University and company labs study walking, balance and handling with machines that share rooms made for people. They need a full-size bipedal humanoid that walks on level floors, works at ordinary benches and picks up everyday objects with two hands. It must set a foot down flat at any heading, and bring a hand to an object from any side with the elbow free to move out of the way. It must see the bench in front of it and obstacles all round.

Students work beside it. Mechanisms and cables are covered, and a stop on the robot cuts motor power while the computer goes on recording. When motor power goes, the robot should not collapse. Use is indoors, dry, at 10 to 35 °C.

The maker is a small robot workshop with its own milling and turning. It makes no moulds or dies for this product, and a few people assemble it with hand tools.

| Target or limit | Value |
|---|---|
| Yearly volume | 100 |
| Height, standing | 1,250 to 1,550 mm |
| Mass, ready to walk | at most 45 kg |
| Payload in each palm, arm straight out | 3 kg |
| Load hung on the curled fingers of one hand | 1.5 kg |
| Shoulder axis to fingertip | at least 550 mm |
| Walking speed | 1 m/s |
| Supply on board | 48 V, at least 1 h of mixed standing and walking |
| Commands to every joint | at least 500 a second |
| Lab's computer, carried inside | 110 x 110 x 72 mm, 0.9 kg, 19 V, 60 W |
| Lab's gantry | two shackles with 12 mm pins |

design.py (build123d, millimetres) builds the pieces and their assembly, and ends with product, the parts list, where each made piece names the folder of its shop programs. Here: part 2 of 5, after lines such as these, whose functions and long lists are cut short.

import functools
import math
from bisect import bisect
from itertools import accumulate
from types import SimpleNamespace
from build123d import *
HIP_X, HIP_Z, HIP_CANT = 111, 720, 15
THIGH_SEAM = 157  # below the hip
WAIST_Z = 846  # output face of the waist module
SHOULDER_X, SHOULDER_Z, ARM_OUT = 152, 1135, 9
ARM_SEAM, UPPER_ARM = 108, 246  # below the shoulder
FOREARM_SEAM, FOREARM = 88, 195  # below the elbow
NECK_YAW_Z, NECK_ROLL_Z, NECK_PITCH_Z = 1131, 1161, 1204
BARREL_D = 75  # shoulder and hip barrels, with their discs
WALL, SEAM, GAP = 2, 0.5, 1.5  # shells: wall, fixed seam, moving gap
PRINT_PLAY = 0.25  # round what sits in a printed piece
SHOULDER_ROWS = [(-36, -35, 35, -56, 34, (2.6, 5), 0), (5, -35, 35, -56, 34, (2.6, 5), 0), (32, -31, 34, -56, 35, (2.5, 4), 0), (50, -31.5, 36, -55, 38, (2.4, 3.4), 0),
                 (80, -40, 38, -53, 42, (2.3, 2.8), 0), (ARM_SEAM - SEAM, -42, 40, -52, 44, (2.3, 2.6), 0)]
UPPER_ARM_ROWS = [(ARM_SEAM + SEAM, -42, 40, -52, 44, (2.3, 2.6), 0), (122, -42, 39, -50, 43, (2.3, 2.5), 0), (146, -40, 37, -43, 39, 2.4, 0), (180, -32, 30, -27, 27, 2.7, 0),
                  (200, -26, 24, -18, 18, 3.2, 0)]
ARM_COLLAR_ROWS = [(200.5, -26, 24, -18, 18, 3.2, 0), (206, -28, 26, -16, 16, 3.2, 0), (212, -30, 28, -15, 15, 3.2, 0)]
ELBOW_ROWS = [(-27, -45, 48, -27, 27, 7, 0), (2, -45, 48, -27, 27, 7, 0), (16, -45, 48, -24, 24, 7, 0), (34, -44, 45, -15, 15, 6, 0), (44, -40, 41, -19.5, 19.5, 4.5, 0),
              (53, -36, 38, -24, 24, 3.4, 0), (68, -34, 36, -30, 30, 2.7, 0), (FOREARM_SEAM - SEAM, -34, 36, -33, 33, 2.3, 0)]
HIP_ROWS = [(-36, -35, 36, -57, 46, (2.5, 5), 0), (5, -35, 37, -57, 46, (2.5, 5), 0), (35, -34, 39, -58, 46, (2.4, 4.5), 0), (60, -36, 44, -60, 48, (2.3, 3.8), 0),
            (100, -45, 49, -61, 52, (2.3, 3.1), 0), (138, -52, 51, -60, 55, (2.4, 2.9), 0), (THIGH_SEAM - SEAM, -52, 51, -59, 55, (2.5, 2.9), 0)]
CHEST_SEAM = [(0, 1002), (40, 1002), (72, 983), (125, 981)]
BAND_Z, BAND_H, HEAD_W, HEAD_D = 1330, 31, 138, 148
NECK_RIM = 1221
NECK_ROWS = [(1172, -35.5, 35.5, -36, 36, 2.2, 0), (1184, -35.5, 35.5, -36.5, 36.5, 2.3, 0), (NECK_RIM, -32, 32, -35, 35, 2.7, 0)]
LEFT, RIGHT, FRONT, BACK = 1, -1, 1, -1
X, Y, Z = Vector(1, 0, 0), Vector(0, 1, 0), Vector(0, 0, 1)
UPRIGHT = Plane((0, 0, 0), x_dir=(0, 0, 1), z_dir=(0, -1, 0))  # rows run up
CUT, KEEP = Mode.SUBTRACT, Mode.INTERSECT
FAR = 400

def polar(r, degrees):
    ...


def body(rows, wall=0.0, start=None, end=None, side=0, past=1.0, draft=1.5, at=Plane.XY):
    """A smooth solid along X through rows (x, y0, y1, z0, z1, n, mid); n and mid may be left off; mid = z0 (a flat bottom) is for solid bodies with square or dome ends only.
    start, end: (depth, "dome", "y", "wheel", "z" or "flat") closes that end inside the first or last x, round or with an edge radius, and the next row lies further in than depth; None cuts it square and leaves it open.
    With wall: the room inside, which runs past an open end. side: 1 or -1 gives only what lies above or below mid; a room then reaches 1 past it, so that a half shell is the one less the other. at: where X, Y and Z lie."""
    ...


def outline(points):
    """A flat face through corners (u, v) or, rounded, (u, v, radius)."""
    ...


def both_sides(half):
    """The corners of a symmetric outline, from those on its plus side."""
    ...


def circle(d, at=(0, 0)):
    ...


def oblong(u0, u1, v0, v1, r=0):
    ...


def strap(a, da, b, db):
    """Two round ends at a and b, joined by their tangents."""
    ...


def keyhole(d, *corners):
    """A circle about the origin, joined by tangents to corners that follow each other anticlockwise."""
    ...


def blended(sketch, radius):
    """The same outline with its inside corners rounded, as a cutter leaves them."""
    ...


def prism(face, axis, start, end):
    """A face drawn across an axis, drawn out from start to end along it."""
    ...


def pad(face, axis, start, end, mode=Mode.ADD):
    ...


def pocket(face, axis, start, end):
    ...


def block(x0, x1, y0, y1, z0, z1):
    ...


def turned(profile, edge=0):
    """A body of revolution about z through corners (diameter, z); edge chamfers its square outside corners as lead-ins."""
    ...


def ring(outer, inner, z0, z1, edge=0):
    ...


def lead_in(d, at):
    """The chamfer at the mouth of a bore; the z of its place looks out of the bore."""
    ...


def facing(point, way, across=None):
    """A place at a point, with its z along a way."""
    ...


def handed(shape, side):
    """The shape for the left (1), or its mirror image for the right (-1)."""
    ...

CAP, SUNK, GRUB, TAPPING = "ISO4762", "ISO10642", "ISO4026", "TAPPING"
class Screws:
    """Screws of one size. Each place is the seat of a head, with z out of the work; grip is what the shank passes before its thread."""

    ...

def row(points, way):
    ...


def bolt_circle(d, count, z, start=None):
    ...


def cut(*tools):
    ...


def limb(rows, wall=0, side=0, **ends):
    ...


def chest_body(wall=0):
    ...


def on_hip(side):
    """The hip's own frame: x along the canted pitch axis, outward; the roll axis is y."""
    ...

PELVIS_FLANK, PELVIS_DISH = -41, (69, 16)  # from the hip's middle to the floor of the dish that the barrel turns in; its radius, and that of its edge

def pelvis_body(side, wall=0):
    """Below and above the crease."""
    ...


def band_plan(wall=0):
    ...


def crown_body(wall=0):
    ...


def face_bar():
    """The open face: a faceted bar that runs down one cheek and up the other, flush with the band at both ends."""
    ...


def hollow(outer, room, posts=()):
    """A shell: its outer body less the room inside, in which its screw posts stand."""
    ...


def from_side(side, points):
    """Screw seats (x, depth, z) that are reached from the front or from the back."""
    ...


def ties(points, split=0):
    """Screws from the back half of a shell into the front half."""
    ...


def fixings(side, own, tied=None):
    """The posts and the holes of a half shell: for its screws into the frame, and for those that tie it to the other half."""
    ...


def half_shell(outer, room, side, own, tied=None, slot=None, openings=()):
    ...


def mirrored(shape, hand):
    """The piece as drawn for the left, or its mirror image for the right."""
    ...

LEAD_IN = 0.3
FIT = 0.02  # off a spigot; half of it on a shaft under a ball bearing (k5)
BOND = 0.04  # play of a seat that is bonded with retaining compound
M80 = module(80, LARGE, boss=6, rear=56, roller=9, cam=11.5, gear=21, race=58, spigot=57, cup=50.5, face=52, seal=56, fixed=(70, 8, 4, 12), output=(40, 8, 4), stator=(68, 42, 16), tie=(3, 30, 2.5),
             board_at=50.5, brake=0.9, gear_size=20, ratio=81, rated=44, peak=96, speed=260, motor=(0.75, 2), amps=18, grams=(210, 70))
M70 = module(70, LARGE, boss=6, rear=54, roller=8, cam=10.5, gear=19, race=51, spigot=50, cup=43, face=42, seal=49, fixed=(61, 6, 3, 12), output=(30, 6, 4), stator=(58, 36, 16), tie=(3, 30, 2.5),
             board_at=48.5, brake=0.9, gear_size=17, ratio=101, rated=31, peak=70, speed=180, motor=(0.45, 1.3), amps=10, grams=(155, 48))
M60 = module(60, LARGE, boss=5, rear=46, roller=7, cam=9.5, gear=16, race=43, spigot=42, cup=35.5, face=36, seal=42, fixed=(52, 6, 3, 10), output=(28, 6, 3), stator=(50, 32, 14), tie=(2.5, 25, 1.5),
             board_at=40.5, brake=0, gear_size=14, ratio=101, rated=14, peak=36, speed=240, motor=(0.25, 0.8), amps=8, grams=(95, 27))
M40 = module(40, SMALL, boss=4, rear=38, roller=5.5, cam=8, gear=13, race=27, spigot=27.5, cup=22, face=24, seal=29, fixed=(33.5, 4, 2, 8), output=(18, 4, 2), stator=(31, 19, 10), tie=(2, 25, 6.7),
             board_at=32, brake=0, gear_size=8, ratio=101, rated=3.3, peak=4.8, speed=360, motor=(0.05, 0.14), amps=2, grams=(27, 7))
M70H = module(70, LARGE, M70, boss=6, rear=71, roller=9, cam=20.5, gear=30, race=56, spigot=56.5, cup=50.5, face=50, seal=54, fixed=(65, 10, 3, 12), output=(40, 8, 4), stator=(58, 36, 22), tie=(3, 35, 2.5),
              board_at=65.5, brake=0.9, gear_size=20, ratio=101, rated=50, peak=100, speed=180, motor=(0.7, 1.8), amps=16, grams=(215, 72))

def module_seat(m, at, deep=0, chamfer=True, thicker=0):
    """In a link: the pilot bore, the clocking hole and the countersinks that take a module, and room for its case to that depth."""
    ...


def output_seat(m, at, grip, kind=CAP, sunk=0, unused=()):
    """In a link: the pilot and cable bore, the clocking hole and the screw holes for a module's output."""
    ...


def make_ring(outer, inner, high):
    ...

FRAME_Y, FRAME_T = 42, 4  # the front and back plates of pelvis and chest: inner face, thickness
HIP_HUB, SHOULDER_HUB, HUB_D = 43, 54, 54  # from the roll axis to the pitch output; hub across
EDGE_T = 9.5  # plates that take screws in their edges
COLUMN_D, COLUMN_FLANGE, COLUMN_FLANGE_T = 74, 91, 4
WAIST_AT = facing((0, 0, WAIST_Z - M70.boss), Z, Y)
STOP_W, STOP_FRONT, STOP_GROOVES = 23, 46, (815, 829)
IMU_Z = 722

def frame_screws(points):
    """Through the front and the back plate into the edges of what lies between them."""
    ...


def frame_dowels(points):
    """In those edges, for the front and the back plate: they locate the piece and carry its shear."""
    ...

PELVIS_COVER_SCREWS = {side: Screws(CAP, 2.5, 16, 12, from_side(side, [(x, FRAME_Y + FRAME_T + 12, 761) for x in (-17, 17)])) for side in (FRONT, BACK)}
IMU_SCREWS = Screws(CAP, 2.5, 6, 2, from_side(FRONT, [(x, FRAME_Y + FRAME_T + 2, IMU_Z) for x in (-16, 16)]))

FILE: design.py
def make_inertial_unit():
    face = -FRAME_Y - FRAME_T
    with BuildPart() as unit, Locations((0, 0, -IMU_Z)):
        pad(oblong(-20, 20, IMU_Z - 6, IMU_Z + 6, 3), "Y", face - 2, face)
        pad(oblong(-12, 12, IMU_Z - 11, IMU_Z + 9, 2), "Y", face - 9, face)
        cut(IMU_SCREWS.clearance())
    return unit.part


def make_pelvis_cover(side):
    posts, holes = fixings(side, [PELVIS_COVER_SCREWS[side]])
    with BuildPart() as cover, Locations((0, 0, -HIP_Z)):
        add([outer - room.cut(*posts) for outer, room in zip(pelvis_body(side), pelvis_body(side, WALL))])
        cut(holes, ring(COLUMN_D + 1, 0, 800, 820), block(-STOP_W / 2 - SEAM, STOP_W / 2 + SEAM, -STOP_FRONT - SEAM, -20, 800, 820),
            [prism(circle(HUB_D + 2 * GAP), "X", PELVIS_FLANK - 4, 0).moved(on_hip(s)) for s in (LEFT, RIGHT)])
    return cover.part


# ---------------------------------------------------------------- chest
BASE_T, BASE_GRIP = 10, 4
WAIST_OUT, BASE_WAY = WAIST_AT * Rot(0, 0, 30), 22  # one screw stands in the middle of the leg cables' way, and a cable passes through the 8 mm gap on each side of it
SHELF_Z, SHELF_T = 995, 8
NECK_PLATE_T = 8
CHEST_TOP = NECK_YAW_Z - 0.5
SHOULDER_PLATE_X = SHOULDER_X - SHOULDER_HUB - 0.5
SHOULDER_PITCH_AT = facing((SHOULDER_PLATE_X - M70.plate, 0, SHOULDER_Z), X, -Z)
NECK_YAW_AT = facing((0, 0, NECK_YAW_Z - M40.boss), Z, X)
BATTERY = (110, 100, 128)  # wide, deep, high
BATTERY_Y, BATTERY_Z = -40, WAIST_Z + BASE_T
DOCK, DOCK_NOSE, DOCK_DEEP = (-36, 868), (20, 10), 6  # the pack slides onto it: x and z; wide and high; how far it enters
LEG_WINDOW = (10, WAIST_Z + 4, WAIST_Z + 15)  # for the leg cables: half width, bottom, top
COMPUTER = (110, 110, 72)
POWER_BOARD, POWER_BOARD_Z, STANDOFF_H = (104, 96), 928, 5
THERMAL_PAD = (-16, -6), 48  # behind the main fuse and the MOSFETs: its middle on the board, and its side
POWER_SOCKET, SIGNAL_SOCKET, DATA_SOCKET = (14, 9, 8), (7, 6, 4), (15, 7, 5)  # wide, long, high
POWER_PINS = [(4, -5, 4.6, 2.8), (-4, -5, 4.6, 2.8), (0, -3.5, 1.3, 0.7), (0, -6.5, 1.3, 0.7)]  # from the mouth: across, along, pad, hole
# The sockets on the power board: the middle of the mouth, and the way that it faces.
POWER_PORTS = {"battery": (-52, 0, 90), "right leg": (-12, -48, 180), "left leg": (12, -48, 180), "right arm": (-30, 48, 0), "computer": (-10, 48, 0), "neck": (10, 48, 0), "left arm": (30, 48, 0),
               "brake resistor": (52, -11, -90)}
SIGNAL_PORTS = {"stop button": (52, 27, -90), "right fan": (52, 16, -90), "left fan": (52, 5, -90), "inertial unit": (52, -27, -90)}
DATA_PORTS = {"buses": (-52, 29, 90)}
COLLAR_D, BELLY_D = 92, 99
COLLAR_FACET = (128, 1205, 1)  # the raised collar, seen from the front: its arc's diameter and centre, and how proud
BATTERY_EAR = 11  # above the pack
DOOR = oblong(-60, 60, BATTERY_Z - 3, BATTERY_Z + BATTERY[2] + BATTERY_EAR + 4, 8)  # the pack passes with its ear
MAIN_SWITCH, CHARGE_SOCKET, PACK_BOSS = (-16, 930), (16, 930), (16, 71)  # on the pack, through the door: x and z of each; across, and the y of their faces
HOIST_EYE = (62, SHOULDER_Z + 12), 26, 13  # y and z, outside, hole
RESISTOR = (76, 1056), (14, 28, 14)  # the brake resistor on the front plate: x and z; wide, long, high
BUTTON_Z, FAN, FAN_X, FAN_Y, FAN_T, FAN_HOLES = 1040, 40, 36, 59, 10, 32
BACK_Y = 76  # inside of the back panel, where button and fans sit

BASE_SCREWS = frame_screws([(x, WAIST_Z + BASE_T / 2) for x in (-44, -22, 22, 44)])
SHELF_SCREWS = frame_screws([(x, SHELF_Z + SHELF_T / 2) for x in (-66, 66)])
SHOULDER_PLATE_SCREWS = frame_screws([(SHOULDER_PLATE_X - EDGE_T / 2, z) for z in (1083, 1106)])
SHOULDER_PLATE_DOWELS = frame_dowels([(SHOULDER_PLATE_X - EDGE_T / 2, 1094.5)])
NECK_PLATE_SCREWS = frame_screws([(x, CHEST_TOP - NECK_PLATE_T / 2) for x in (-15, 15)])
WAIST_LUG = (4, 841)  # on the back plate, to meet the stop block: half width, lower end
COMPUTER_SCREWS = Screws(CAP, 3, 10, 4, row([(x, y, SHELF_Z + 4) for x in (-45, 45) for y in (-30, 30)], -Z))
BATTERY_SCREWS = Screws(CAP, 4, 8, 3, from_side(BACK, [(x, FRAME_Y + FRAME_T + 3, BATTERY_Z + BATTERY[2] + 6) for x in (-30, 30)]))
DOCK_SCREWS = Screws(CAP, 3, 8, 4, from_side(FRONT, [(DOCK[0] + x, FRAME_Y + FRAME_T + 4, DOCK[1]) for x in (-15, 15)]))
STANDOFFS = [(x, POWER_BOARD_Z + z) for x in (-47, 47) for z in (-43, 43)]
BOARD_SCREWS = Screws(CAP, 3, 10, STANDOFF_H + 1.6, from_side(FRONT, [(x, FRAME_Y + FRAME_T + STANDOFF_H + 1.6, z) for x, z in STANDOFFS]))
BREAST_SCREWS, BELLY_SCREWS = (Screws(TAPPING, 2.9, 13, FRAME_T, from_side(BACK, [(x, -FRAME_Y, z) for x, z in both_sides(at)])) for at in ([(70, 1025), (68, 1088)], [(66, 892), (70, 962)]))
BACK_SCREWS = Screws(CAP, 3, 10, 6, from_side(BACK, [(x, FRAME_Y + FRAME_T + 6, z) for x, z in both_sides([(72, 915), (78, 1060)])]))
DOOR_SCREWS = Screws(CAP, 3, 8, 3, from_side(BACK, [(x, BATTERY_Y + BATTERY[1] + 3, z) for x in (-40, 40) for z in (885, 965)]))
FAN_SCREWS = Screws(TAPPING, 2.9, 13, FAN_T - 2, from_side(FRONT, [(x + d, -FAN_Y - 2, BUTTON_Z + d) for x in (-FAN_X, FAN_X) for d in (-FAN_HOLES / 2, FAN_HOLES / 2)]))
RESISTOR_SCREWS = Screws(CAP, 3, 6, 2, from_side(FRONT, [(RESISTOR[0][0] + 10 * k, FRAME_Y + FRAME_T + 2, RESISTOR[0][1] + 9 * k) for k in (-1, 1)]))


def chest_frame_screws(side):
    shoulders = SHOULDER_PLATE_SCREWS[side]
    return [BASE_SCREWS[side], SHELF_SCREWS[side], NECK_PLATE_SCREWS[side], shoulders, SHOULDER_PLATE_SCREWS[-side].moved(Rot(0, 0, 180))]


def dock_nose(more=0):
    (x, z), (wide, high) = DOCK, DOCK_NOSE
    return oblong(x - wide / 2 - more, x + wide / 2 + more, z - high / 2 - more, z + high / 2 + more, 3 + more)


def leg_window(more=0):
    half, low, high = LEG_WINDOW
    return oblong(-half - more, half + more, low - more, high + more, 4 + more)


def make_chest_base():
    top = WAIST_Z + BASE_T
    with BuildPart() as base, Locations((0, 0, -WAIST_Z)):
        pad(oblong(-55, 55, -FRAME_Y, FRAME_Y, 2), "Z", WAIST_Z, top)
        pocket(strap((0, 0), M70.pilot + 2, (0, -12), BASE_WAY) + oblong(-BASE_WAY / 2, BASE_WAY / 2, -FAR, -12), "Z", WAIST_Z + BASE_GRIP, top)
        for x in (-1, 1):
            pocket(oblong(x * 27, x * 48, -24, 26, 5), "Z", WAIST_Z, top)
        cut(output_seat(M70, WAIST_OUT, BASE_GRIP, sunk=BASE_T), *(s.tapped() for s in BASE_SCREWS.values()))
    return base.part


def make_chest_plate(side):
    face = sorted((-side * FRAME_Y, -side * (FRAME_Y + FRAME_T)))
    with BuildPart() as plate, Locations((0, 0, -WAIST_Z)):
        pad(outline(both_sides([(56, WAIST_Z, 3), (78, 872, 8), (SHOULDER_PLATE_X, 1065, 20), (SHOULDER_PLATE_X, 1114, 4), (45, 1114, 12), (26, CHEST_TOP, 4)])), "Y", *face)
        pocket(oblong(-59, 59, SHELF_Z + SHELF_T - 2, 1079, 4), "Y", *face)  # the computer stands through it
        pocket(oblong(-48, 48, 1087, 1106, 6), "Y", *face)
        cut(*(s.clearance() for s in chest_frame_screws(side)), [handed(h, hand) for h in SHOULDER_PLATE_DOWELS.holes(FRAME_T) for hand in (LEFT, RIGHT)])
        if side == FRONT:
            for window in (oblong(-38, 38, 950, 985, 8), oblong(14, 38, 880, 940, 8), leg_window(), dock_nose(0.5)):
                pocket(window, "Y", *face)
            cut(BOARD_SCREWS.tapped(FRAME_T), RESISTOR_SCREWS.tapped(FRAME_T), DOCK_SCREWS.tapped(FRAME_T), BREAST_SCREWS.clearance(), BELLY_SCREWS.clearance())
        else:
            pad(outline(both_sides([(WAIST_LUG[0], WAIST_LUG[1], 1), (WAIST_LUG[0], WAIST_Z, 3.2), (12, WAIST_Z), (12, WAIST_Z + 2)])), "Y", *face)
            pocket(oblong(-58.5, 58.5, BATTERY_Z - 1, BATTERY_Z + BATTERY[2] + 1, 3.5), "Y", *face)
            for p in BREAST_SCREWS.places + BELLY_SCREWS.places:  # for the driver
                pocket(circle(8, (p.position.X, p.position.Z)), "Y", *face)
            cut(BATTERY_SCREWS.tapped(FRAME_T), BACK_SCREWS.tapped(FRAME_T))
    return plate.part


def make_chest_shelf():
    with BuildPart() as shelf, Locations((0, 0, -SHELF_Z)):
        pad(oblong(-72, 72, -FRAME_Y, FRAME_Y, 2), "Z", SHELF_Z, SHELF_Z + SHELF_T)
        pocket(oblong(-38, 38, -34, 34, 8.5), "Z", SHELF_Z, SHELF_Z + SHELF_T)
        cut(COMPUTER_SCREWS.clearance(4), *(s.tapped() for s in SHELF_SCREWS.values()))
    return shelf.part


def make_shoulder_plate(hand):
    """Its ear stands out of the back panel, for the gantry's shackle."""
    (y, z), outer, hole = HOIST_EYE
    r, top = outer / 2, SHOULDER_Z + 32
    ear = [(FRAME_Y, z - r, 3.5), (y + r, z - r, r - 1), (y + r, z + r, r - 1), (31, z + r, 3.5), (22, top, 8)]
    corners = [(-27, top, 14), (-FRAME_Y, SHOULDER_Z, 10), (-FRAME_Y, 1075, 2), (FRAME_Y, 1075, 2), *ear]
    with BuildPart() as plate, Locations((-SHOULDER_PLATE_X, 0, -SHOULDER_Z)):
        pad(outline([(hand * u, *rest) for u, *rest in corners][::hand]) - circle(hole, (hand * y, z)), "X", SHOULDER_PLATE_X - EDGE_T, SHOULDER_PLATE_X)
        cut(block(0, SHOULDER_PLATE_X - M70.plate, -FAR, FAR, SHOULDER_Z - 14, FAR * 4), module_seat(M70, SHOULDER_PITCH_AT, EDGE_T), SHOULDER_PLATE_DOWELS.seats(), *(s.tapped() for s in SHOULDER_PLATE_SCREWS.values()))
    return plate.part


def make_neck_plate():
    with BuildPart() as plate, Locations((0, 0, -NECK_YAW_Z)):
        pad(oblong(-23, 23, -FRAME_Y, FRAME_Y, 2), "Z", CHEST_TOP - NECK_PLATE_T, CHEST_TOP)
        cut(module_seat(M40, NECK_YAW_AT, NECK_PLATE_T), *(s.tapped() for s in NECK_PLATE_SCREWS.values()))
    return plate.part


def make_battery():
    wide, deep, high = BATTERY
    top, ear = BATTERY_Z + high, FRAME_Y + FRAME_T
    with BuildPart() as pack, Locations((0, 0, -BATTERY_Z)):
        pad(oblong(-wide / 2, wide / 2, BATTERY_Z, top, 5), "Y", BATTERY_Y, BATTERY_Y + deep)
        pad(oblong(-38, 38, top - 5, top + BATTERY_EAR, 3), "Y", ear, ear + 3)
        across, face = PACK_BOSS
        for at in (MAIN_SWITCH, CHARGE_SOCKET):
            pad(circle(across, at), "Y", BATTERY_Y + deep, face)
        pocket(circle(across - 3, MAIN_SWITCH) - circle(across - 4, MAIN_SWITCH), "Y", face - 2, face)
        pocket(circle(across - 4, CHARGE_SOCKET) - circle(3, (CHARGE_SOCKET[0], CHARGE_SOCKET[1] + 6)), "Y", face - 9, face)  # with its key
        pocket(dock_nose(0.04), "Y", BATTERY_Y, BATTERY_Y + DOCK_DEEP + 1)
        cut(BATTERY_SCREWS.clearance(), DOOR_SCREWS.tapped())
    return pack.part


def make_battery_dock():
    (x, z), face = DOCK, -FRAME_Y - FRAME_T
    with BuildPart() as dock, Locations((0, 0, -BATTERY_Z)):
        pad(dock_nose(), "Y", face - 15, BATTERY_Y + DOCK_DEEP)
        pad(oblong(x - 19, x + 19, z - 7, z + 7, 3), "Y", face - 4, face)
        cut(DOCK_SCREWS.clearance())
    return dock.part


def make_grommet():
    face = -FRAME_Y - FRAME_T
    with BuildPart() as grommet, Locations((0, 0, -WAIST_Z)):
        pad(leg_window(), "Y", face, -FRAME_Y - 0.2)
        pad(leg_window(1.5), "Y", face - 1, face)
        pocket(leg_window(-1), "Y", -FAR, 0)
    return grommet.part


def make_computer():
    wide, deep, high = COMPUTER
    foot = SHELF_Z + SHELF_T
    with BuildPart() as computer, Locations((0, 0, -foot)):
        pad(oblong(-wide / 2, wide / 2, -deep / 2, deep / 2, 9), "Z", foot, foot + high)
        cut([block(x - 1.5, x + 1.5, y * (deep / 2 - 5), y * deep, foot + 25, foot + high - 8) for x in range(-42, 43, 7) for y in (-1, 1)], COMPUTER_SCREWS.tapped())
    return computer.part


def make_power_board():
    wide, high = POWER_BOARD
    with BuildPart() as board:
        pad(oblong(-wide / 2, wide / 2, -high / 2, high / 2, 3), "Z", 0, 1.6)
        cut([ring(3.2, 0, 0, 2).moved(Pos(x, z - POWER_BOARD_Z)) for x, z in STANDOFFS])
        cut([ring(hole, 0, 0, 2).moved(Pos(x, y) * Rot(0, 0, turn) * Pos(u, v)) for x, y, turn in POWER_PORTS.values() for u, v, _, hole in POWER_PINS[:2]])
    return board.part


def make_thermal_pad():
    half = THERMAL_PAD[1] / 2
    with BuildPart() as gap_pad:
        pad(oblong(-half, half, -half, half, 2), "Z", 0, STANDOFF_H)
    return gap_pad.part


def board_socket(wide, long, high):
    with BuildPart() as socket:
        add(block(-wide / 2, wide / 2, -long, 0, 0, high))
        cut(block(-wide / 2 + 0.7, wide / 2 - 0.7, -1, 0, 0.5, high - 0.5))
    return socket.part


def make_power_socket():
    return board_socket(*POWER_SOCKET)


def make_signal_socket():
    return board_socket(*SIGNAL_SOCKET)


def make_data_socket():
    return board_socket(*DATA_SOCKET)


def make_brake_resistor():
    ((x, z), (wide, long, high)), face = RESISTOR, -FRAME_Y - FRAME_T
    with BuildPart() as resistor, Locations((0, 0, -z)):
        pad(outline([(x - wide / 2, face), (x + wide / 2, face), (x + wide / 2, face - high, 5), (x - wide / 2, face - high, 5)]), "Z", z - long / 2, z + long / 2)
        for k in (-1, 1):
            pad(oblong(x, x + k * wide, z + k * 4, z + k * long / 2, 2), "Y", face - RESISTOR_SCREWS.grip, face)
        cut(RESISTOR_SCREWS.clearance())
    return resistor.part


def make_spacer():
    return make_ring(6, 3.2, STANDOFF_H)


def fan_frame():
    return oblong(-FAN / 2, FAN / 2, -FAN / 2, FAN / 2, 3) - circle(FAN - 2)


def make_fan():
    # Frame and wheel are drawn as one
    with BuildPart() as fan:
        pad(fan_frame(), "Y", 0, FAN_T)
        pad(circle(18), "Y", 0, FAN_T)
        for k in range(7):
            add(block(8, FAN / 2 - 0.8, 0.5 - FAN_T / 2, FAN_T / 2 - 0.5, -0.4, 0.4).moved(Pos(0, FAN_T / 2, 0) * Rot(0, k * 360 / 7, 0) * Rot(40, 0, 0)))
        corners = [(x * FAN_HOLES / 2, z * FAN_HOLES / 2) for x in (-1, 1) for z in (-1, 1)]
        cut([prism(circle(d, at), "Y", 0, deep) for at in corners for d, deep in ((3.4, FAN_T), (6, FAN_T - FAN_SCREWS.grip))])
    return fan.part


def make_stop_button():
    # Body and mushroom are drawn as one
    with BuildPart() as button:
        add(turned([(0, -19), (15, -19), (15, -10), (16, -10), (16, 0), (21, 0), (21, 2), (12, 2), (12, 7), (29, 7), (29, 11), (20, 15), (0, 16)]))
    return button.part


def make_button_nut():
    with BuildPart() as nut:
        pad(outline([polar(11, 60 * k) for k in range(6)]) - circle(16), "Z", 0, 3)
    return nut.part


def chest_openings():
    return [ring(COLLAR_D, 0, 1150, 1200), ring(BELLY_D, 0, 830, 850), prism(circle(HUB_D + 2 * GAP, (0, SHOULDER_Z)), "X", -FAR, FAR)]


def below_seam(drop):
    """All that lies so far below the seam between the two front panels."""
    line = both_sides([(x, z - drop, 30 if 0 < x < 100 else 0) for x, z in CHEST_SEAM[:0:-1]])
    return prism(outline([*line, (line[-1][0], 800), (line[0][0], 800)]), "Y", -FAR, 1)


@functools.cache
def chest_half(side, posts=()):
    half = block(-FAR, FAR, 0, -side * FAR, 0, 4 * FAR)
    across, centre, proud = COLLAR_FACET
    skin = chest_body() + (chest_body(-proud) & prism(circle(across, (0, centre)), "Y", -FAR, FAR))
    return (skin & half).cut(chest_body(WALL + 0.5).cut(*[p for screws in posts for p in screws]) if posts else chest_body(WALL + 0.5), *chest_openings())


def front_posts(screws):
    return tuple(screws.posts(8, screws.grip, 60))


def make_breast_panel():
    with BuildPart() as panel, Locations((0, 0, -WAIST_Z)):
        add(chest_half(FRONT, (front_posts(BREAST_SCREWS),)))
        cut(below_seam(-SEAM), BREAST_SCREWS.tapped())
    return panel.part


def make_belly_panel():
    with BuildPart() as panel, Locations((0, 0, -WAIST_Z)):
        add(chest_half(FRONT, (front_posts(BELLY_SCREWS),)) & below_seam(2 * SEAM))
        cut((below_seam(0) - below_seam(12) - block(-FAR, FAR, -52, FAR, 0, 4 * FAR)) - chest_body(1.2), BELLY_SCREWS.tapped())  # the sunk band under the seam
    return panel.part


def make_back_panel():
    posts, holes = fixings(BACK, [BACK_SCREWS])
    seat = prism(circle(26, (0, BUTTON_Z)), "Y", BACK_Y - 4, FAR)
    # Each fan blows through a collar of its own. Air comes in beside the pack and leaves behind the computer: about 3.5 L/s, 18 K at 75 W.
    collars = [prism(fan_frame(), "Y", FAN_Y + FAN_T, FAR).moved(Pos(x, 0, BUTTON_Z)) for x in (-FAN_X, FAN_X)]
    slots = [(s * z, long) for z, long in ((2.3, 16.5), (6.9, 15), (11.5, 12), (16.1, 5)) for s in (-1, 1)]
    vents = [prism(strap((x - long, BUTTON_Z + z), 3.1, (x + long, BUTTON_Z + z), 3.1), "Y", 60, FAR) for x in (-FAN_X, FAN_X) for z, long in slots]
    inlets = [prism(strap((x * 67, z), 4, (x * 84, z), 4), "Y", 47, FAR) for x in (-1, 1) for z in (890, 897, 904, *range(927, 990, 7))]
    (_, z), outer, _ = HOIST_EYE
    ears = [prism(oblong(x * (SHOULDER_PLATE_X - M70.plate - 1), x * (SHOULDER_PLATE_X + 1), z - outer / 2 - 3, z + outer / 2 + 2, 2), "Y", 20, FAR) for x in (-1, 1)]
    with BuildPart() as panel, Locations((0, 0, -WAIST_Z)):
        add(chest_half(BACK, (tuple(posts), (seat,), tuple(collars))))
        cut(holes, vents, inlets, ears, FAN_SCREWS.tapped(), prism(DOOR, "Y", 48, FAR), prism(circle(16.3, (0, BUTTON_Z)), "Y", 60, FAR), prism(circle(22, (0, BUTTON_Z)), "Y", BACK_Y, FAR))
    return panel.part


def make_battery_door():
    posts, holes = fixings(BACK, [DOOR_SCREWS])
    leaf = prism(Face(DOOR.wire().offset_2d(-SEAM)), "Y", 48, FAR)
    with BuildPart() as door, Locations((0, 0, -WAIST_Z)):
        hollow(chest_body() & leaf, chest_body(WALL + 0.5), posts)
        cut(holes, [prism(circle(PACK_BOSS[0] + 2 * SEAM, at), "Y", 48, FAR) for at in (MAIN_SWITCH, CHARGE_SOCKET)])
    return door.part


# ---------------------------------------------------------------- neck and head
NECK_FACE = 17  # from the neck's middle to the mounting faces of roll and pitch
NECK_ROLL_AT = facing((0, NECK_FACE, NECK_ROLL_Z), Y, Z)
NECK_PITCH_AT = facing((NECK_FACE, 0, NECK_PITCH_Z), X, Y)
NECK_OUT, EAR_T, SMALL_RING = NECK_FACE + M40.boss, 3, 41
CHIN_Z, CHIN_SEAT = 1230, 8  # the top of the head bracket, and its half width
THROAT = (52, 22)  # the collar under the chin, which hides bracket and drive: wide, deep
FLOOR_T = 3
LIDAR_Y, LIDAR_D, LIDAR_Z = -40, 47, 1289
CAMERA = (90, 25, 25)
NET_SWITCH = (25, 10)  # joins both lidars to the one lead up the neck: its side and height
CAMERA_Y, WINDOWS = -56, [(-33, 1344, 6), (-15, 1340, 5), (10, 1340, 6), (26, 1340, 5)]
SLEEVE_SCREWS = Screws(CAP, 2, 8, 5, from_side(BACK, [(x, NECK_OUT + EAR_T + 5, 1192) for x in (-7, 7)]))
CHIN_SCREWS = Screws(CAP, 3, 12, 7, row([(x, 0, CHIN_Z + 7) for x in (-9, 9)], Z))
BAND_SCREWS = Screws(TAPPING, 2.9, 13, FLOOR_T, row([(x, y, BAND_Z + FLOOR_T) for x in (-58, 58) for y in (-12, 12)], Z))
LIDAR_SCREWS = Screws(SUNK, 3, 8, FLOOR_T, [Pos(0, LIDAR_Y) * p for p in bolt_circle(32, 3, BAND_Z + FLOOR_T, 30)])
CAMERA_SCREWS = Screws(SUNK, 3, 8, FLOOR_T, row([(x, CAMERA_Y + 16, BAND_Z) for x in (-35, 35)], -Z))
CROWN_SCREWS = Screws(TAPPING, 2.9, 13, FLOOR_T, row([(x, y, BAND_Z) for x in (-40, 40) for y in (-14, 40)], -Z))
DUCT_D = 6.5
FACE_DUCT = [(28, 1222), (28.5, 1231), (35, 1242), (44, 1258), (51, 1280), (55.5, 1304), (59, BAND_Z + 1)]


def make_neck_fork():
    with BuildPart() as fork, Locations((0, 0, -NECK_YAW_Z)):
        pad(oblong(-13, 13, -13, NECK_FACE + M40.plate, 0), "Z", NECK_YAW_Z, NECK_YAW_Z + EAR_T)
        pad(outline([(-13, NECK_YAW_Z), (13, NECK_YAW_Z), (13, NECK_YAW_Z + EAR_T), (20.5, NECK_ROLL_Z - 12), (20.5, NECK_ROLL_Z + 20.5, 20.4), (-20.5, NECK_ROLL_Z + 20.5, 20.4), (-20.5, NECK_ROLL_Z - 12), (-13, NECK_YAW_Z + EAR_T)]),
            "Y", NECK_FACE, NECK_FACE + M40.plate)
        cut(output_seat(M40, NECK_YAW_AT, EAR_T), module_seat(M40, NECK_ROLL_AT))
    return fork.part


def make_neck_bracket():
    top, edge = NECK_PITCH_Z + 5, NECK_FACE + M40.plate
    with BuildPart() as bracket, Locations((0, 0, -NECK_ROLL_Z)):
        pad(outline([(-13, NECK_ROLL_Z - 13, 12), (13, NECK_ROLL_Z - 13, 12), (13, NECK_ROLL_Z + 12, 8), (edge, NECK_PITCH_Z - 20.5), (edge, top), (-13, top - 11, 6)]), "Y", NECK_OUT, NECK_OUT + EAR_T)
        pad(circle(SMALL_RING, (0, NECK_PITCH_Z)) + oblong(0, NECK_OUT, NECK_PITCH_Z - 20.5, top), "X", NECK_FACE, edge)
        cut(output_seat(M40, NECK_ROLL_AT, EAR_T), module_seat(M40, NECK_PITCH_AT, chamfer=False), SLEEVE_SCREWS.tapped(EAR_T))
    return bracket.part


def make_head_bracket():
    with BuildPart() as bracket, Locations((0, 0, -NECK_PITCH_Z)):
        pad(outline(both_sides([(13, NECK_PITCH_Z - 13, 12), (13, NECK_PITCH_Z + 8, 5), (CHIN_SEAT, NECK_PITCH_Z + 16, 10), (CHIN_SEAT, CHIN_Z)])), "X", NECK_OUT, NECK_OUT + EAR_T)
        add(block(-15, NECK_OUT, -CHIN_SEAT, CHIN_SEAT, CHIN_Z - 5, CHIN_Z))
        cut(output_seat(M40, NECK_PITCH_AT, EAR_T), CHIN_SCREWS.tapped(5))
    return bracket.part


def make_neck_sleeve():
    posts, holes = fixings(BACK, [SLEEVE_SCREWS])
    with BuildPart() as sleeve, Locations((0, 0, -NECK_ROLL_Z)):
        hollow(body(NECK_ROWS, draft=0, at=UPRIGHT), body(NECK_ROWS, WALL, draft=0, at=UPRIGHT), posts)
        cut(holes)
    return sleeve.part

def make_face_frame():
    way, (wide, deep) = Edge.make_spline([Vector(x, 0, z) for x, z in [(FACE_DUCT[0][0], NECK_RIM - 4), *FACE_DUCT]]), THROAT
    duct = Solid.sweep(Face(Wire.make_circle(DUCT_D / 2, Plane(way @ 0, z_dir=way % 0))), Wire([way]))
    with BuildPart() as face, Locations((0, 0, -NECK_PITCH_Z)):
        pad(oblong(-wide / 2, wide / 2, -deep / 2, deep / 2, 5), "Z", NECK_RIM - 0.5, CHIN_Z + 6)
        pocket(circle(SMALL_RING + 2, (0, NECK_PITCH_Z)), "X", -NECK_OUT - 1, NECK_OUT + 1)
        add(face_bar())
        pocket(oblong(-15 - PRINT_PLAY, NECK_OUT + EAR_T + PRINT_PLAY, -CHIN_SEAT - PRINT_PLAY, CHIN_SEAT + PRINT_PLAY) + oblong(0, FACE_DUCT[0][0] + 1, -DUCT_D / 2 - 0.5, DUCT_D / 2 + 0.5), "Z", NECK_PITCH_Z, CHIN_Z)
        cut(duct, CHIN_SCREWS.clearance(12), BAND_SCREWS.tapped())
    return face.part


def make_brow_band():
    top, floor = BAND_Z + BAND_H, BAND_Z + FLOOR_T
    visor = prism(strap((-36, 1343), 17, (36, 1343), 17), "Y", -FAR, 0) - prism(band_plan(0.8), "Z", BAND_Z, top)
    with BuildPart() as band, Locations((0, 0, -BAND_Z)):
        pad(band_plan(), "Z", BAND_Z, top)
        pocket(band_plan(WALL + 0.5), "Z", floor, top)
        cut(visor, [prism(circle(d, (x, z)), "Y", -FAR, -50) for x, z, d in WINDOWS], [ring(DUCT_D + 0.5, 0, BAND_Z, floor).moved(Pos(at)) for at in ((FACE_DUCT[-1][0], 0), (0, LIDAR_Y + 14), (0, -LIDAR_Y - 14))])
        cut(*(s.clearance() for s in (BAND_SCREWS, LIDAR_SCREWS, LIDAR_SCREWS.moved(Rot(0, 0, 180)), CAMERA_SCREWS, CROWN_SCREWS)))
    return band.part


def make_crown():
    low = BAND_Z + BAND_H
    with BuildPart() as crown, Locations((0, 0, -low)):
        hollow(crown_body(), crown_body(WALL), CROWN_SCREWS.posts(8, FLOOR_T, 80))
        add(CROWN_SCREWS.posts(8, FLOOR_T, BAND_H + 1))
        cut(CROWN_SCREWS.tapped())
    return crown.part


def make_depth_camera():
    wide, deep, high = CAMERA
    floor = BAND_Z + FLOOR_T
    with BuildPart() as camera, Locations((0, 0, -floor)):
        pad(oblong(-wide / 2, wide / 2, floor, floor + high, 6), "Y", CAMERA_Y, CAMERA_Y + deep)
        for x, z, d in WINDOWS:
            pad(circle(d - 0.6, (x, z)), "Y", -71 + x * x / 180, CAMERA_Y)
        cut(CAMERA_SCREWS.tapped())
    return camera.part


def make_lidar():
    equator = LIDAR_Z + LIDAR_D / 2
    with BuildPart() as lidar, Locations((0, LIDAR_Y, -BAND_Z)):
        add(turned([(0, equator), (LIDAR_D, equator), (LIDAR_D, BAND_Z - 7), (LIDAR_D + 5, BAND_Z - 2), (LIDAR_D + 5, BAND_Z), (0, BAND_Z)]))
        add(Solid.make_sphere(LIDAR_D / 2, Plane.XY.offset(equator), -90, 0))
        add(turned([(0, 0), (28, 0), (28, 22.5), (22, 24.5), (20, 23.8), (10, 23.8), (9, 25), (0, 25.5)]).moved(facing((0, 0, equator + 1), -Y)))
        cut(LIDAR_SCREWS.moved(Pos(0, -LIDAR_Y)).tapped())
    return lidar.part


def make_network_switch():
    side, high = NET_SWITCH
    with BuildPart() as switch:
        add(block(-side / 2, side / 2, -side / 2, side / 2, 0, high))
    return switch.part


# ---------------------------------------------------------------- shoulders and hips
# Barrel pieces: origin on the roll axis, x outward along the pitch axis.
ROLL_FACE = 27.5
ROLL_AT = facing((0, ROLL_FACE, 0), Y, Z)
ROLL_OUT, CRADLE = ROLL_FACE + M70.boss, 24
BARREL_R = BARREL_D / 2
DISC_SCREWS = Screws(SUNK, 2.5, 8, 3, [facing((-33.5, -17, z * (CRADLE + 3)), Z * z) for z in (1, -1)])
LINK_EAR, LINK_GRIP = 11.5, 7.5  # where a link is bolted to the roll output: its thickness, and that under the screws' heads
LINK_BACK = ROLL_OUT + LINK_EAR
# The whole pitch torque bends a link where its strap meets the ring of the yaw module. thicker: the ring is so much deeper than the module's boss, and a hub on the next link reaches up through it.
# front: from the middle to the face of the disc; ear: across, on the roll output; strap: front and back at the ring; root: the radius in that corner; crank: heights between which the strap's back and its front step out round the module.
SHOULDER = SimpleNamespace(pitch=M70, hub=SHOULDER_HUB, hub_grip=12, roll=M70, front=45, ear=46, yaw=M60, seam=ARM_SEAM, thicker=4, strap=(ROLL_OUT, LINK_BACK), root=3.2, crank=None, half=(20, 17), foot=66, window=(24, 48),
                           rows=SHOULDER_ROWS, saddle=(36, 24), ties=ties([(-25, 47), (25, 47)]), fixed=[(-11, 80), (11, 80)], post=2)
HIP = SimpleNamespace(pitch=M80, hub=HIP_HUB, hub_grip=3.5, roll=M70H, front=58, ear=52, yaw=M70, seam=THIGH_SEAM, thicker=6, strap=(39.6, 51.6), root=4.3, crank=((36, 80), (70, 88)), half=(24, 25), foot=77, window=(32, 72),
                      rows=HIP_ROWS, saddle=(39, 20), ties=ties([(-29, 82), (33, 82)]), fixed=[(-12, 120), (12, 120)], post=3)
ARMPIT_NOTCH = (30, 2.6)  # the recess of the shoulder's inner tie opens sideways from this depth on: half its width
HIP_PATCH = (14, 60, 100, 1.2)  # the raised oval on the hip's outer flank: half width, top, bottom, height
for top in (SHOULDER, HIP):
    top.pitch_out = facing((-top.hub - top.pitch.boss, 0, 0), X, Y)
    top.yaw_seat, top.yaw_grip = -top.seam + top.yaw.boss + top.thicker, 6 + top.thicker
    top.yaw_at = facing((0, 0, top.yaw_seat), -Z, X)
    top.cover_screws = Screws(CAP, 2.5, 8, top.post, from_side(BACK, [(x, top.strap[1] + top.post, -s) for x, s in top.fixed]))


def barrel_housing(top):
    """Turns with the pitch output, and carries the roll module on its back ring."""
    with BuildPart() as housing:
        pad(outline([(-BARREL_R, -CRADLE), (-28, -CRADLE), (-28, CRADLE), (-BARREL_R, CRADLE)]) - circle(M70.d + 0.4), "Y", -CRADLE, ROLL_FACE)
        pad(keyhole(BARREL_D, (-BARREL_R, CRADLE), (-BARREL_R, -CRADLE)), "Y", ROLL_FACE, ROLL_FACE + M70.plate)
        pad(circle(HUB_D), "X", -top.hub, -BARREL_R)
        pocket(strap((-37.7, 0), 6.6, (-30, 0), 6.6), "Y", -FAR, 0)  # cable way
        cut(module_seat(top.roll, ROLL_AT, chamfer=False), output_seat(top.pitch, top.pitch_out, top.hub_grip, sunk=top.hub - top.hub_grip - 26), DISC_SCREWS.tapped())
    return housing.part


def make_shoulder_housing():
    return barrel_housing(SHOULDER)


def make_hip_housing():
    return barrel_housing(HIP)


def barrel_cover(top, rim=0):
    """The disc and its sleeve; on the hips, with the rim of the canted branch on top."""
    end, bore = ROLL_FACE - SEAM, M70.d + 0.8
    with BuildPart() as cover:
        add(turned([(0, -top.front), (BARREL_D - 3, -top.front), (BARREL_D, 1.5 - top.front), (BARREL_D, end), (0, end)]).moved(facing((0, 0, 0), Y)))
        for z in (1, -1):
            add(block(-BARREL_R, -15, -CRADLE - 2, -10, z * CRADLE, z * (CRADLE + 3)))
        if rim:
            branch = turned([(0, 39), (77, 39), (73, 6), (0, 6)]).moved(facing((0, 0, 0), -X, Y))
            add(branch & block(-FAR, FAR, -FAR, end, rim * (HUB_D / 2 + 0.4), rim * FAR))
        pocket(circle(bore), "Y", WALL - top.front, FAR)
        cut(block(-FAR, -20, -CRADLE - 0.3, FAR, -CRADLE, CRADLE), DISC_SCREWS.clearance(15))
        pocket(strap((-20, 0), 6, (-30 - top.roll.longer, 0), 6), "X", -FAR, -20)  # cable way
    return cover.part


def make_shoulder_disc():
    return barrel_cover(SHOULDER)


def make_hip_disc(hand):
    return barrel_cover(HIP, hand)


def yaw_link(top):
    """From the roll output down to the ring that carries the yaw module."""
    m, (inner, outer), (upper, lower), ear = top.yaw, top.strap, top.half, top.ear / 2
    seat, foot = top.yaw_seat, -top.seam + 0.5
    back, front = ([(y, -s, 20) for y, s in zip(pair, steps)] for pair, steps in zip(((LINK_BACK, outer), (ROLL_OUT, inner)), top.crank or ((), ())))
    side_view = outline([(ROLL_OUT, ear), (LINK_BACK, ear), *back, (outer, foot), (-top.foot, foot), (-top.foot, seat), (inner, seat, top.root), *front[::-1]])
    back_view = outline([(-lower, seat), (lower, seat), (lower, seat + 12), (upper, -45), (ear, 0), (-ear, 0), (-upper, -45), (-lower, seat + 12)]) + circle(top.ear)
    with BuildPart() as link:
        pad(back_view, "Y", inner - 10, outer)
        pad(keyhole(top.foot, (lower, outer), (-lower, outer)), "Z", foot, seat)
        pad(side_view, "X", -FAR, FAR, KEEP)
        pocket(strap((0, -top.window[0] - 4.5), 9, (0, -top.window[1] + 4.5), 9), "Y", 0, FAR)  # cable way
        cut(output_seat(top.roll, ROLL_AT, LINK_GRIP, sunk=LINK_EAR - LINK_GRIP), module_seat(m, top.yaw_at, chamfer=False, thicker=top.thicker), top.cover_screws.tapped())
    return link.part


def make_shoulder_link():
    return yaw_link(SHOULDER)


def make_hip_link():
    return yaw_link(HIP)


@functools.cache
def top_shell(hip, side):
    top, ends = HIP if hip else SHOULDER, dict(start=(35, "z"))
    inner, outer = top.saddle
    saddle = prism(circle(BARREL_D + 2 * GAP) + outline([(-80, -inner), (0, -inner), (0, -outer), (80, -outer), (80, 80), (-80, 80)]), "Y", -80, ROLL_OUT + 0.5)
    skin = limb(top.rows, 0, side, **ends)
    if hip:
        half, high, low, proud = HIP_PATCH
        skin += prism(oblong(-half, half, -low, -high, half - 1), "X", 38, FAR) & block(0, FAR, 0, -side * FAR, -FAR, 0) & limb(top.rows, -proud, **ends)
    (x, _, z), (start, half) = top.ties.places[0].position, ARMPIT_NOTCH
    notch = [block(-FAR, x, start, FAR, z - half, z + half)] * (not hip)
    return half_shell(skin, limb(top.rows, WALL, side, **ends), side, [top.cover_screws] * (side == BACK), top.ties, openings=[saddle, *notch])


def make_shoulder_shell(side, hand):
    return mirrored(top_shell(False, side), hand)


def make_hip_shell(side, hand):
    return mirrored(top_shell(True, side), hand)


# ---------------------------------------------------------------- upper arm and elbow
# Upper arm pieces: origin at the elbow, x outward.
ARM_TOP, BONE_X, BONE_END = UPPER_ARM - ARM_SEAM, (-22.5, -15.5), 58
ARM_YAW_OUT = facing((0, 0, UPPER_ARM + SHOULDER.yaw_seat), -Z, X)
ELBOW_D, ELBOW_HALF, TANG, TANG_TOP = 65, 33.5, (15.5, 10), 86
BONE_HALF, BONE_FLANGE = (15, 19), -5  # the bone is a channel round the tang: half widths at foot and head, and the flanges' edge. 3 kg at arm's length ask 35 MPa at the screws and 55 at the head, the shoulder's peak 180
ELBOW_AT = facing((ELBOW_HALF - M60.plate, 0, 0), X, Y)
B6800, B6901 = ("6800", 10, 19, 5, 12.9), ("6901", 12, 24, 6, 15.8)
ELBOW_SADDLE, ELBOW_TAB, ELBOW_EAR_R = 12, (7, 1.2), 6  # the shell under the barrel: its corners' radius, half width and height of its tab; the edge of its ears
TANG_SCREWS = Screws(SUNK, 4, 16, 7, row([(BONE_X[0], y, z) for y in (-6, 6) for z in (64, 80)], -X))
ARM_COVER_SCREWS = {side: Screws(CAP, 2.5, 16, 10, from_side(side, [(-19, BONE_HALF[1] + 10, ARM_TOP - 6), (-19, BONE_HALF[0] + 10, ARM_TOP - 44)])) for side in (FRONT, BACK)}
ARM_TIES = ties([(27, -ARM_TOP + 22)])
CHEEK_IN, CHEEK_T, MOUNT_X, CHEEK_Y = ELBOW_HALF + 0.5, 4.5, (20.5, 26.5), 10
FOREARM_ROLL_AT = facing((0, 0, -FOREARM_SEAM + M40.boss), -Z, X)
CHEEK_SCREWS = {x: Screws(SUNK, 3, 8, 3.5, row([(x * (MOUNT_X[1] + 3.5), y, z) for y in (-5.5, 5.5) for z in (-65, -78)], X * x)) for x in (1, -1)}
ELBOW_COVER_SCREWS = {side: Screws(CAP, 2, 10, 5, from_side(side, [(x, CHEEK_Y + 5, -56) for x in ((-23.5,) if side == FRONT else (-23.5, 23.5))])) for side in (FRONT, BACK)}


def spread_box(sizes, more=0):
    return block(*(v + more * s for pair in sizes for v, s in zip(pair, (-1, 1))))


def bonded_room(sizes):
    """The pocket of a printed piece for a box that is bonded to its +x side."""
    return spread_box(sizes, PRINT_PLAY).moved(Pos(0.05 - PRINT_PLAY, 0, 0))


def make_arm_bone():
    (foot, head), inside = BONE_HALF, TANG[1] + 0.1
    with BuildPart() as bone:
        pad(outline(both_sides([(foot, BONE_END, 2), (foot, 102, 10), (head, 122, 4), (head, ARM_TOP)])), "X", BONE_X[0], BONE_FLANGE)
        pocket(outline(both_sides([(inside, 0), (inside, 102, 10), (head - 4.5, 122, 10), (head - 4.5, ARM_TOP - 6, 4.3)])), "X", BONE_X[1], FAR)
        pad(keyhole(2 * head, (BONE_X[0], head), (BONE_X[0], -head)), "Z", ARM_TOP - 6, ARM_TOP)
        pad(circle(M60.face + 1), "Z", ARM_TOP, ARM_TOP + SHOULDER.thicker)
        cut(output_seat(M60, ARM_YAW_OUT, SHOULDER.yaw_grip), TANG_SCREWS.clearance(), *(s.tapped() for s in ARM_COVER_SCREWS.values()))
    return bone.part


def make_elbow_housing():
    wide, thick = TANG
    with BuildPart() as housing:
        pad(circle(ELBOW_D), "X", -ELBOW_HALF + 1.5, ELBOW_HALF)
        pad(blended(circle(ELBOW_D) + oblong(-thick, thick, 0, TANG_TOP), 4.3), "X", -wide, wide)
        pocket(circle(M60.d + 0.2), "X", -FAR, ELBOW_HALF - M60.plate)
        cut(module_seat(M60, ELBOW_AT, chamfer=False), TANG_SCREWS.tapped(), ring(5.5, 0, 20, TANG_TOP).moved(Pos(-11, 0)))
    return housing.part


def make_idler_cap():
    with BuildPart() as cap:
        add(turned([(6, -1), (56, -1), (56, -3), (M60.d + 0.2 - BOND, -3), (M60.d + 0.2 - BOND, 0), (ELBOW_D, 0), (ELBOW_D, 1.5), (12.5, 1.5), (12.5, 2), (B6800[1] + FIT / 2, 2), (B6800[1] + FIT / 2, 7), (6, 7)], LEAD_IN))
    return cap.part


def make_arm_collar():
    with BuildPart() as collar, Locations((0, 0, UPPER_ARM)):
        add(limb(ARM_COLLAR_ROWS))
        cut(bonded_room(((-TANG[0], TANG[0]), (-TANG[1], TANG[1]), (-FAR, 0))))
    return collar.part


@functools.cache
def upper_arm_shell(side):
    outer, room = (limb(UPPER_ARM_ROWS, wall, side).moved(Pos(0, 0, UPPER_ARM)) for wall in (0, WALL))
    return half_shell(outer, room, side, [ARM_COVER_SCREWS[side]], ARM_TIES, (11,))


def make_upper_arm_shell(side, hand):
    return mirrored(upper_arm_shell(side), hand)


def cheek(x, ear):
    """One side of the elbow fork: an ear beside the barrel, stepped in to the roll mount."""
    side_view = blended(circle(ear) + oblong(-CHEEK_Y, CHEEK_Y, -83, 0), 8.5)
    for z0, z1, inner, outer in ((-34.5, FAR, CHEEK_IN, CHEEK_IN + CHEEK_T), (-38, -34.5, MOUNT_X[1], CHEEK_IN + CHEEK_T), (-46, -38, MOUNT_X[1], CHEEK_IN), (-FAR, -46, MOUNT_X[1], MOUNT_X[1] + 3.5)):
        pad(side_view & oblong(-FAR, FAR, z0, z1), "X", x * inner, x * outer)
    cut(CHEEK_SCREWS[x].clearance())


def make_outer_cheek():
    with BuildPart() as plate:
        cheek(1, 38)
        pocket(strap((0, -23.5), 7, (0, -44), 7), "X", 0, FAR)  # cable way
        cut(output_seat(M60, ELBOW_AT, CHEEK_T, SUNK))
    return plate.part


def make_inner_cheek():
    with BuildPart() as plate:
        cheek(-1, 30)
        pad(circle(24), "X", -CHEEK_IN - B6800[3] - 1, -CHEEK_IN)
        pocket(circle(B6800[2]), "X", -CHEEK_IN - B6800[3], 0)
        pocket(circle(16.6), "X", -FAR, 0)
        cut(lead_in(B6800[2], facing((-CHEEK_IN, 0, 0), X)))
    return plate.part


def make_roll_mount():
    seat = -FOREARM_SEAM + M40.boss
    with BuildPart() as mount:
        pad(blended(circle(42) + oblong(-MOUNT_X[1], MOUNT_X[1], -CHEEK_Y, CHEEK_Y), 8.5), "Z", seat - M40.plate, seat)
        for x in (1, -1):
            add(block(x * MOUNT_X[0], x * MOUNT_X[1], -CHEEK_Y, CHEEK_Y, seat, -52))
        holes = ELBOW_COVER_SCREWS[BACK]
        cut(module_seat(M40, FOREARM_ROLL_AT), *(s.tapped(6) for s in CHEEK_SCREWS.values()), holes.tapped(), holes.moved(Rot(0, 0, 180)).tapped())
    return mount.part


@functools.cache
def elbow_shell(side):
    (top, inner, outer, *_), half, low, (tab, high) = ELBOW_ROWS[0], ELBOW_HALF + 0.6, -ELBOW_D / 2 - 2, ELBOW_TAB
    saddle = outline(both_sides([(tab - 2, low + high, 2), (tab + 2, low, 2), (half, low, ELBOW_SADDLE), (half, 60)]))
    openings = [prism(saddle, "Y", -60, 60), prism(circle(ELBOW_D + 2), "X", -half, half)]
    edges = lambda wall: prism(oblong(-60, 60, 15, 40) - oblong(inner - 0.2 + wall, outer + 0.2 - wall, 0, 0.2 - top - wall, ELBOW_EAR_R - wall), "Y", -60, 60)
    skin, room = (limb(ELBOW_ROWS, wall, side, start=(-top, "y")) - edges(wall) for wall in (0, WALL))
    return half_shell(skin, room, side, [ELBOW_COVER_SCREWS[side]], None, (10,), openings)


def make_elbow_shell(side, hand):
    return mirrored(elbow_shell(side), hand)


# ---------------------------------------------------------------- forearm and wrist
BELT_PITCH, DRIVE_TEETH, WRIST_TEETH, BELT_W, BELT_CENTRES, BELT_LENGTH = 3, 30, 40, 6, 75, 255  # GT3
BELT_TAKE_UP = 0.4  # the drive slides so far each way, to set the belt
PULLEY_D = {teeth: round(BELT_PITCH * teeth / math.pi - 0.76, 1) for teeth in (DRIVE_TEETH, WRIST_TEETH)}
PRONG_IN, PULLEY_X, PULLEY_W = 23, 29, 7
WRIST_DRIVE_AT = facing((PULLEY_X - M40.boss, 0, -FOREARM + BELT_CENTRES), X, Y)
WRIST_RING = (20, 31, 5, 25.4)  # crossed-roller ring: bore, outside, width, path
WRIST_BOSS, WRIST_SHOULDER, WRIST_BOLTS, WRIST_DOWEL = 39.6, 23.5, 15, (2, 8)
WRIST_FACE, WRIST_D, WRIST_IDLER, WRIST_WALL = 21, 45, (-27, -24), (20.2, 22.7)
WRIST_AT = facing((0, WRIST_FACE, 0), Y, X)
WRIST_PULLEY_AT = facing((PULLEY_X - M40.boss, 0, 0), X, Y)
BRIDGE_Z = (-31, -26.5)
WRIST_BACK = 25  # the prong ends the hand's swing toward its back
SCOOP = [(-45, 143), (2, 161, 40), (PRONG_IN, 177, 12)]  # the forearm ends along this line, which flows into the prong
SCOOP_BEVEL, PRONG_WALL = (19, 40), 1.2  # its lips are bevelled from this depth on, at this angle; the prong's inner wall
WRIST_SWEEP, PRONG_END = (41, 13, 31.5), 32  # the scoop is dished for the wrist: its radius, so far to each side, and at the prong
FOREARM_GROOVE, PRONG_GROOVE, GROOVE = [(5, 100), (2, 132), (-4, 146)], 176, (0.8, 0.6)  # panel lines: down the front, round the prong; wide and deep
SCOOP_BAND, FOREARM_PORT = 10, ((-2, -120), 2)  # the band along the scoop's edge; the small hole beside the panel line
# The frame is a channel: two walls run from its head down past the drive, and two lips beside the belt carry on from there to the wrist. 3 kg on the palm sink 0.8 and ask 55 MPa of it.
FOREARM_HALF, FOREARM_HEAD, FOREARM_STEP = 23, 7, 22  # half its width; the thickness of its head; outside this x the head narrows to fit the shell
FOREARM_WALL, FOREARM_LIP = (20.6, 3, -151), (21, 33.5, -122)  # inner face and edge; where the walls end, and where the lips begin
FOREARM_SEATS = [(14, FOREARM_HALF + 3, z) for z in (-FOREARM_SEAM - 4.2, -144)]  # the front shell takes the upper screw only, and is tied to the back one
FOREARM_COVER_SCREWS = {side: Screws(CAP, 2.5, 8, 3, from_side(side, seats)) for side, seats in ((FRONT, FOREARM_SEATS[:1]), (BACK, FOREARM_SEATS))}
FOREARM_TIES = ties([(-3, 147)])
WRIST_PULLEY_SCREWS = Screws(CAP, 2, 8, 4, bolt_circle(WRIST_BOLTS, 4, M40.boss + 4))
WRIST_DOWEL_AT = Pos(WRIST_BOLTS / 2, 0, M40.boss - WRIST_DOWEL[1] / 2)
WRIST_DRIVE_SCREWS = Screws(CAP, 2, 6, M40.plate - 1, bolt_circle(*M40.fixed[:2], M40.plate - 1))
DISC_PLATE_SCREWS = Screws(SUNK, 2, 8, EAR_T, from_side(FRONT, [(x, -WRIST_IDLER[0] + 0.5 + EAR_T, sum(BRIDGE_Z) / 2) for x in (-5, 5)]))


def make_forearm_frame():
    outer, drive, top, half = PULLEY_X - 0.5, -FOREARM + BELT_CENTRES, -FOREARM_SEAM, FOREARM_HALF
    (inside, edge, end), (lip, lip_edge, start) = FOREARM_WALL, FOREARM_LIP
    side_view = outline(both_sides([(17, top), (17, top - 4, 8.5), (half, top - 16, 8), (half, -FOREARM)])) + circle(2 * half, (0, -FOREARM))
    with BuildPart() as frame:
        pad(side_view, "X", edge, outer)
        pad(oblong(-half, half, end, top), "X", edge, FOREARM_STEP)
        pocket(outline(both_sides([(inside, top - FOREARM_HEAD, 10), (inside, drive - 8, 10), (inside - 2, drive - 18, 10), (inside - 2, end), (FAR, end), (FAR, -FAR)])), "X", 0, outer - M40.plate)
        pad(keyhole(26, (edge, -half), (edge + 1, 0), (edge, half)), "Z", top - FOREARM_HEAD, top)
        add([block(outer, lip_edge, y * lip, y * half, start, -FOREARM) for y in (-1, 1)])
        pad(circle(WRIST_BOSS, (0, -FOREARM)), "X", PRONG_IN, outer)
        pocket(circle(WRIST_RING[1] + BOND, (0, -FOREARM)), "X", 0, WRIST_WALL[1] + WRIST_RING[2])
        pocket(circle(28, (0, -FOREARM)), "X", 0, FAR)
        for y, z, d in [(0, 0, M40.spigot), (M40.fixed[0] / 2, 0, M40.pin + 0.1), *((*polar(M40.fixed[0] / 2, 45 + 90 * k), 2.2) for k in range(4))]:
            pocket(strap((y, drive + z - BELT_TAKE_UP), d, (y, drive + z + BELT_TAKE_UP), d), "X", 0, FAR)
            if z:  # the screw heads lie under the belt
                pocket(strap((y, drive + z), 5.2, (0.7 * y, drive + 0.7 * z), 5.2), "X", outer - M40.plate + WRIST_DRIVE_SCREWS.grip, FAR)
        pocket(strap((0, -154), 7, (0, -164), 7), "X", 0, FAR)  # cable way
        cut(lead_in(WRIST_RING[1] + BOND, facing((PRONG_IN, 0, -FOREARM), -X)), output_seat(M40, FOREARM_ROLL_AT, FOREARM_HEAD))
        cut(*(Screws(CAP, 2.5, 8, 3, from_side(side, FOREARM_SEATS)).tapped() for side in (FRONT, BACK)))
    return frame.part


def pulley_teeth(teeth, low):
    """The toothed rim, from low to the top of a pulley."""
    grooves = [circle(1.9, polar(PULLEY_D[teeth] / 2 - 0.25, k * 360 / teeth)) for k in range(teeth)]
    pad(circle(PULLEY_D[teeth]) - grooves, "Z", low, M40.boss + PULLEY_W)


def make_drive_pulley():
    """Its flange keeps the belt from running outward."""
    top = M40.boss + PULLEY_W
    with BuildPart() as pulley, Locations((0, 0, -M40.boss)):
        pulley_teeth(DRIVE_TEETH, M40.boss)
        pad(circle(PULLEY_D[DRIVE_TEETH] + 3), "Z", top, top + 0.8)
        cut(output_seat(M40, Pos(), 4, sunk=PULLEY_W))
    return pulley.part


def make_wrist_pulley():
    """Its flange keeps the belt from running inward; its skirt sits on the carrier's hub and clamps the ring."""
    ring_face = M40.boss + WRIST_WALL[1] + WRIST_RING[2] - PULLEY_X
    with BuildPart() as pulley, Locations((0, 0, -M40.boss)):
        pulley_teeth(WRIST_TEETH, M40.boss + 0.8)
        pad(circle(PULLEY_D[WRIST_TEETH] + 3), "Z", M40.boss, M40.boss + 0.8)
        add(ring(WRIST_SHOULDER, WRIST_RING[0], ring_face, M40.boss))
        cut(ring(M40.pilot - 1, 0, 0, FAR), WRIST_PULLEY_SCREWS.clearance(PULLEY_W), ring(WRIST_DOWEL[0] + 0.05, 0, 0, WRIST_DOWEL[1] + 0.3).moved(WRIST_DOWEL_AT))
    return pulley.part


def make_wrist_belt():
    large, small = PULLEY_D[WRIST_TEETH], PULLEY_D[DRIVE_TEETH]
    around = lambda more: strap((0, 0), large + more, (0, BELT_CENTRES), small + more)
    with BuildPart() as belt:  # the teeth are drawn on the straight spans only
        pad(around(2.4) - around(0), "X", 0, BELT_W)
        for along in range(7 * BELT_PITCH, 20 * BELT_PITCH, BELT_PITCH):
            for y in (-1, 1):
                pad(circle(1.7, (y * ((large + (small - large) * along / BELT_CENTRES) / 2 - 0.2), along)), "X", 0, BELT_W)
    return belt.part


def make_wrist_ring(outer):
    bore, outside, width, path = WRIST_RING
    groove = lambda d: [(d, 1.2), (d + 2, width / 2), (d, width - 1.2)]
    with BuildPart() as race:
        add(turned([(outside, width), (outside, 0), (path + 0.06, 0), *groove(path + 0.06), (path + 0.06, width)] if outer else [(bore, width), (bore, 0), (path, 0), *groove(path), (path, width)], LEAD_IN))
    return race.part


def make_wrist_carrier():
    inner, outer = WRIST_WALL
    with BuildPart() as carrier:
        pad(keyhole(SMALL_RING, (outer - 0.5, -12), (outer - 0.5, 12)), "Y", WRIST_FACE, WRIST_FACE + M40.plate)
        pad(keyhole(14, (outer - 0.5, -8), (outer - 0.5, 8)), "Y", *WRIST_IDLER)
        edge = [(WRIST_FACE + M40.plate, 12), (-14, 12), (WRIST_IDLER[1], 8), (WRIST_IDLER[0], 8)]
        pad(outline([*edge, *((y, -z) for y, z in edge[::-1])]), "X", inner, outer - 0.5)
        pad(circle(WRIST_SHOULDER), "X", inner, outer)
        pad(circle(WRIST_RING[0] - FIT), "X", outer, PULLEY_X - 0.2)  # short of the pulley, which clamps the ring
        pocket(circle(M40.pilot), "X", 15, FAR)
        pocket(strap((0, 0), 3.2, (-18.4, 0), 3.2), "X", 15, FAR)  # cable way
        pocket(circle(4), "Y", -FAR, 0)
        cut(module_seat(M40, WRIST_AT, chamfer=False), WRIST_PULLEY_SCREWS.moved(WRIST_PULLEY_AT).tapped(PULLEY_X - inner))
        cut(ring(WRIST_DOWEL[0] + 0.05, 0, 0, WRIST_DOWEL[1]).moved(WRIST_PULLEY_AT * WRIST_DOWEL_AT))
    return carrier.part


def make_hand_yoke():
    out = WRIST_FACE + M40.boss
    with BuildPart() as yoke:
        pad(outline([(-9, BRIDGE_Z[0]), (9, BRIDGE_Z[0]), (9, BRIDGE_Z[1]), (13, 0), (-13, 0), (-9, BRIDGE_Z[1])]) + circle(26), "Y", out, out + EAR_T)
        add(block(-9, 9, WRIST_IDLER[0] - 0.5, out, *BRIDGE_Z))
        cut(output_seat(M40, WRIST_AT, EAR_T), DISC_PLATE_SCREWS.tapped(), PALM_SCREWS.clearance())
    return yoke.part


def make_wrist_disc(hand):
    face = WRIST_IDLER[0] - 0.5
    with BuildPart() as disc:
        pad(strap((0, 0), WRIST_D - 1, (0, -20), 24) & oblong(-FAR, FAR, BRIDGE_Z[0], FAR), "Y", face - EAR_T, face)
        pocket(circle(6), "Y", -FAR, 0)
        pocket(strap((-hand * 16, -6), 2.2, (-hand * 14, -10.5), 2.2), "Y", -FAR, 0)  # the slot on the thumb's side
        cut(DISC_PLATE_SCREWS.clearance())
    return disc.part
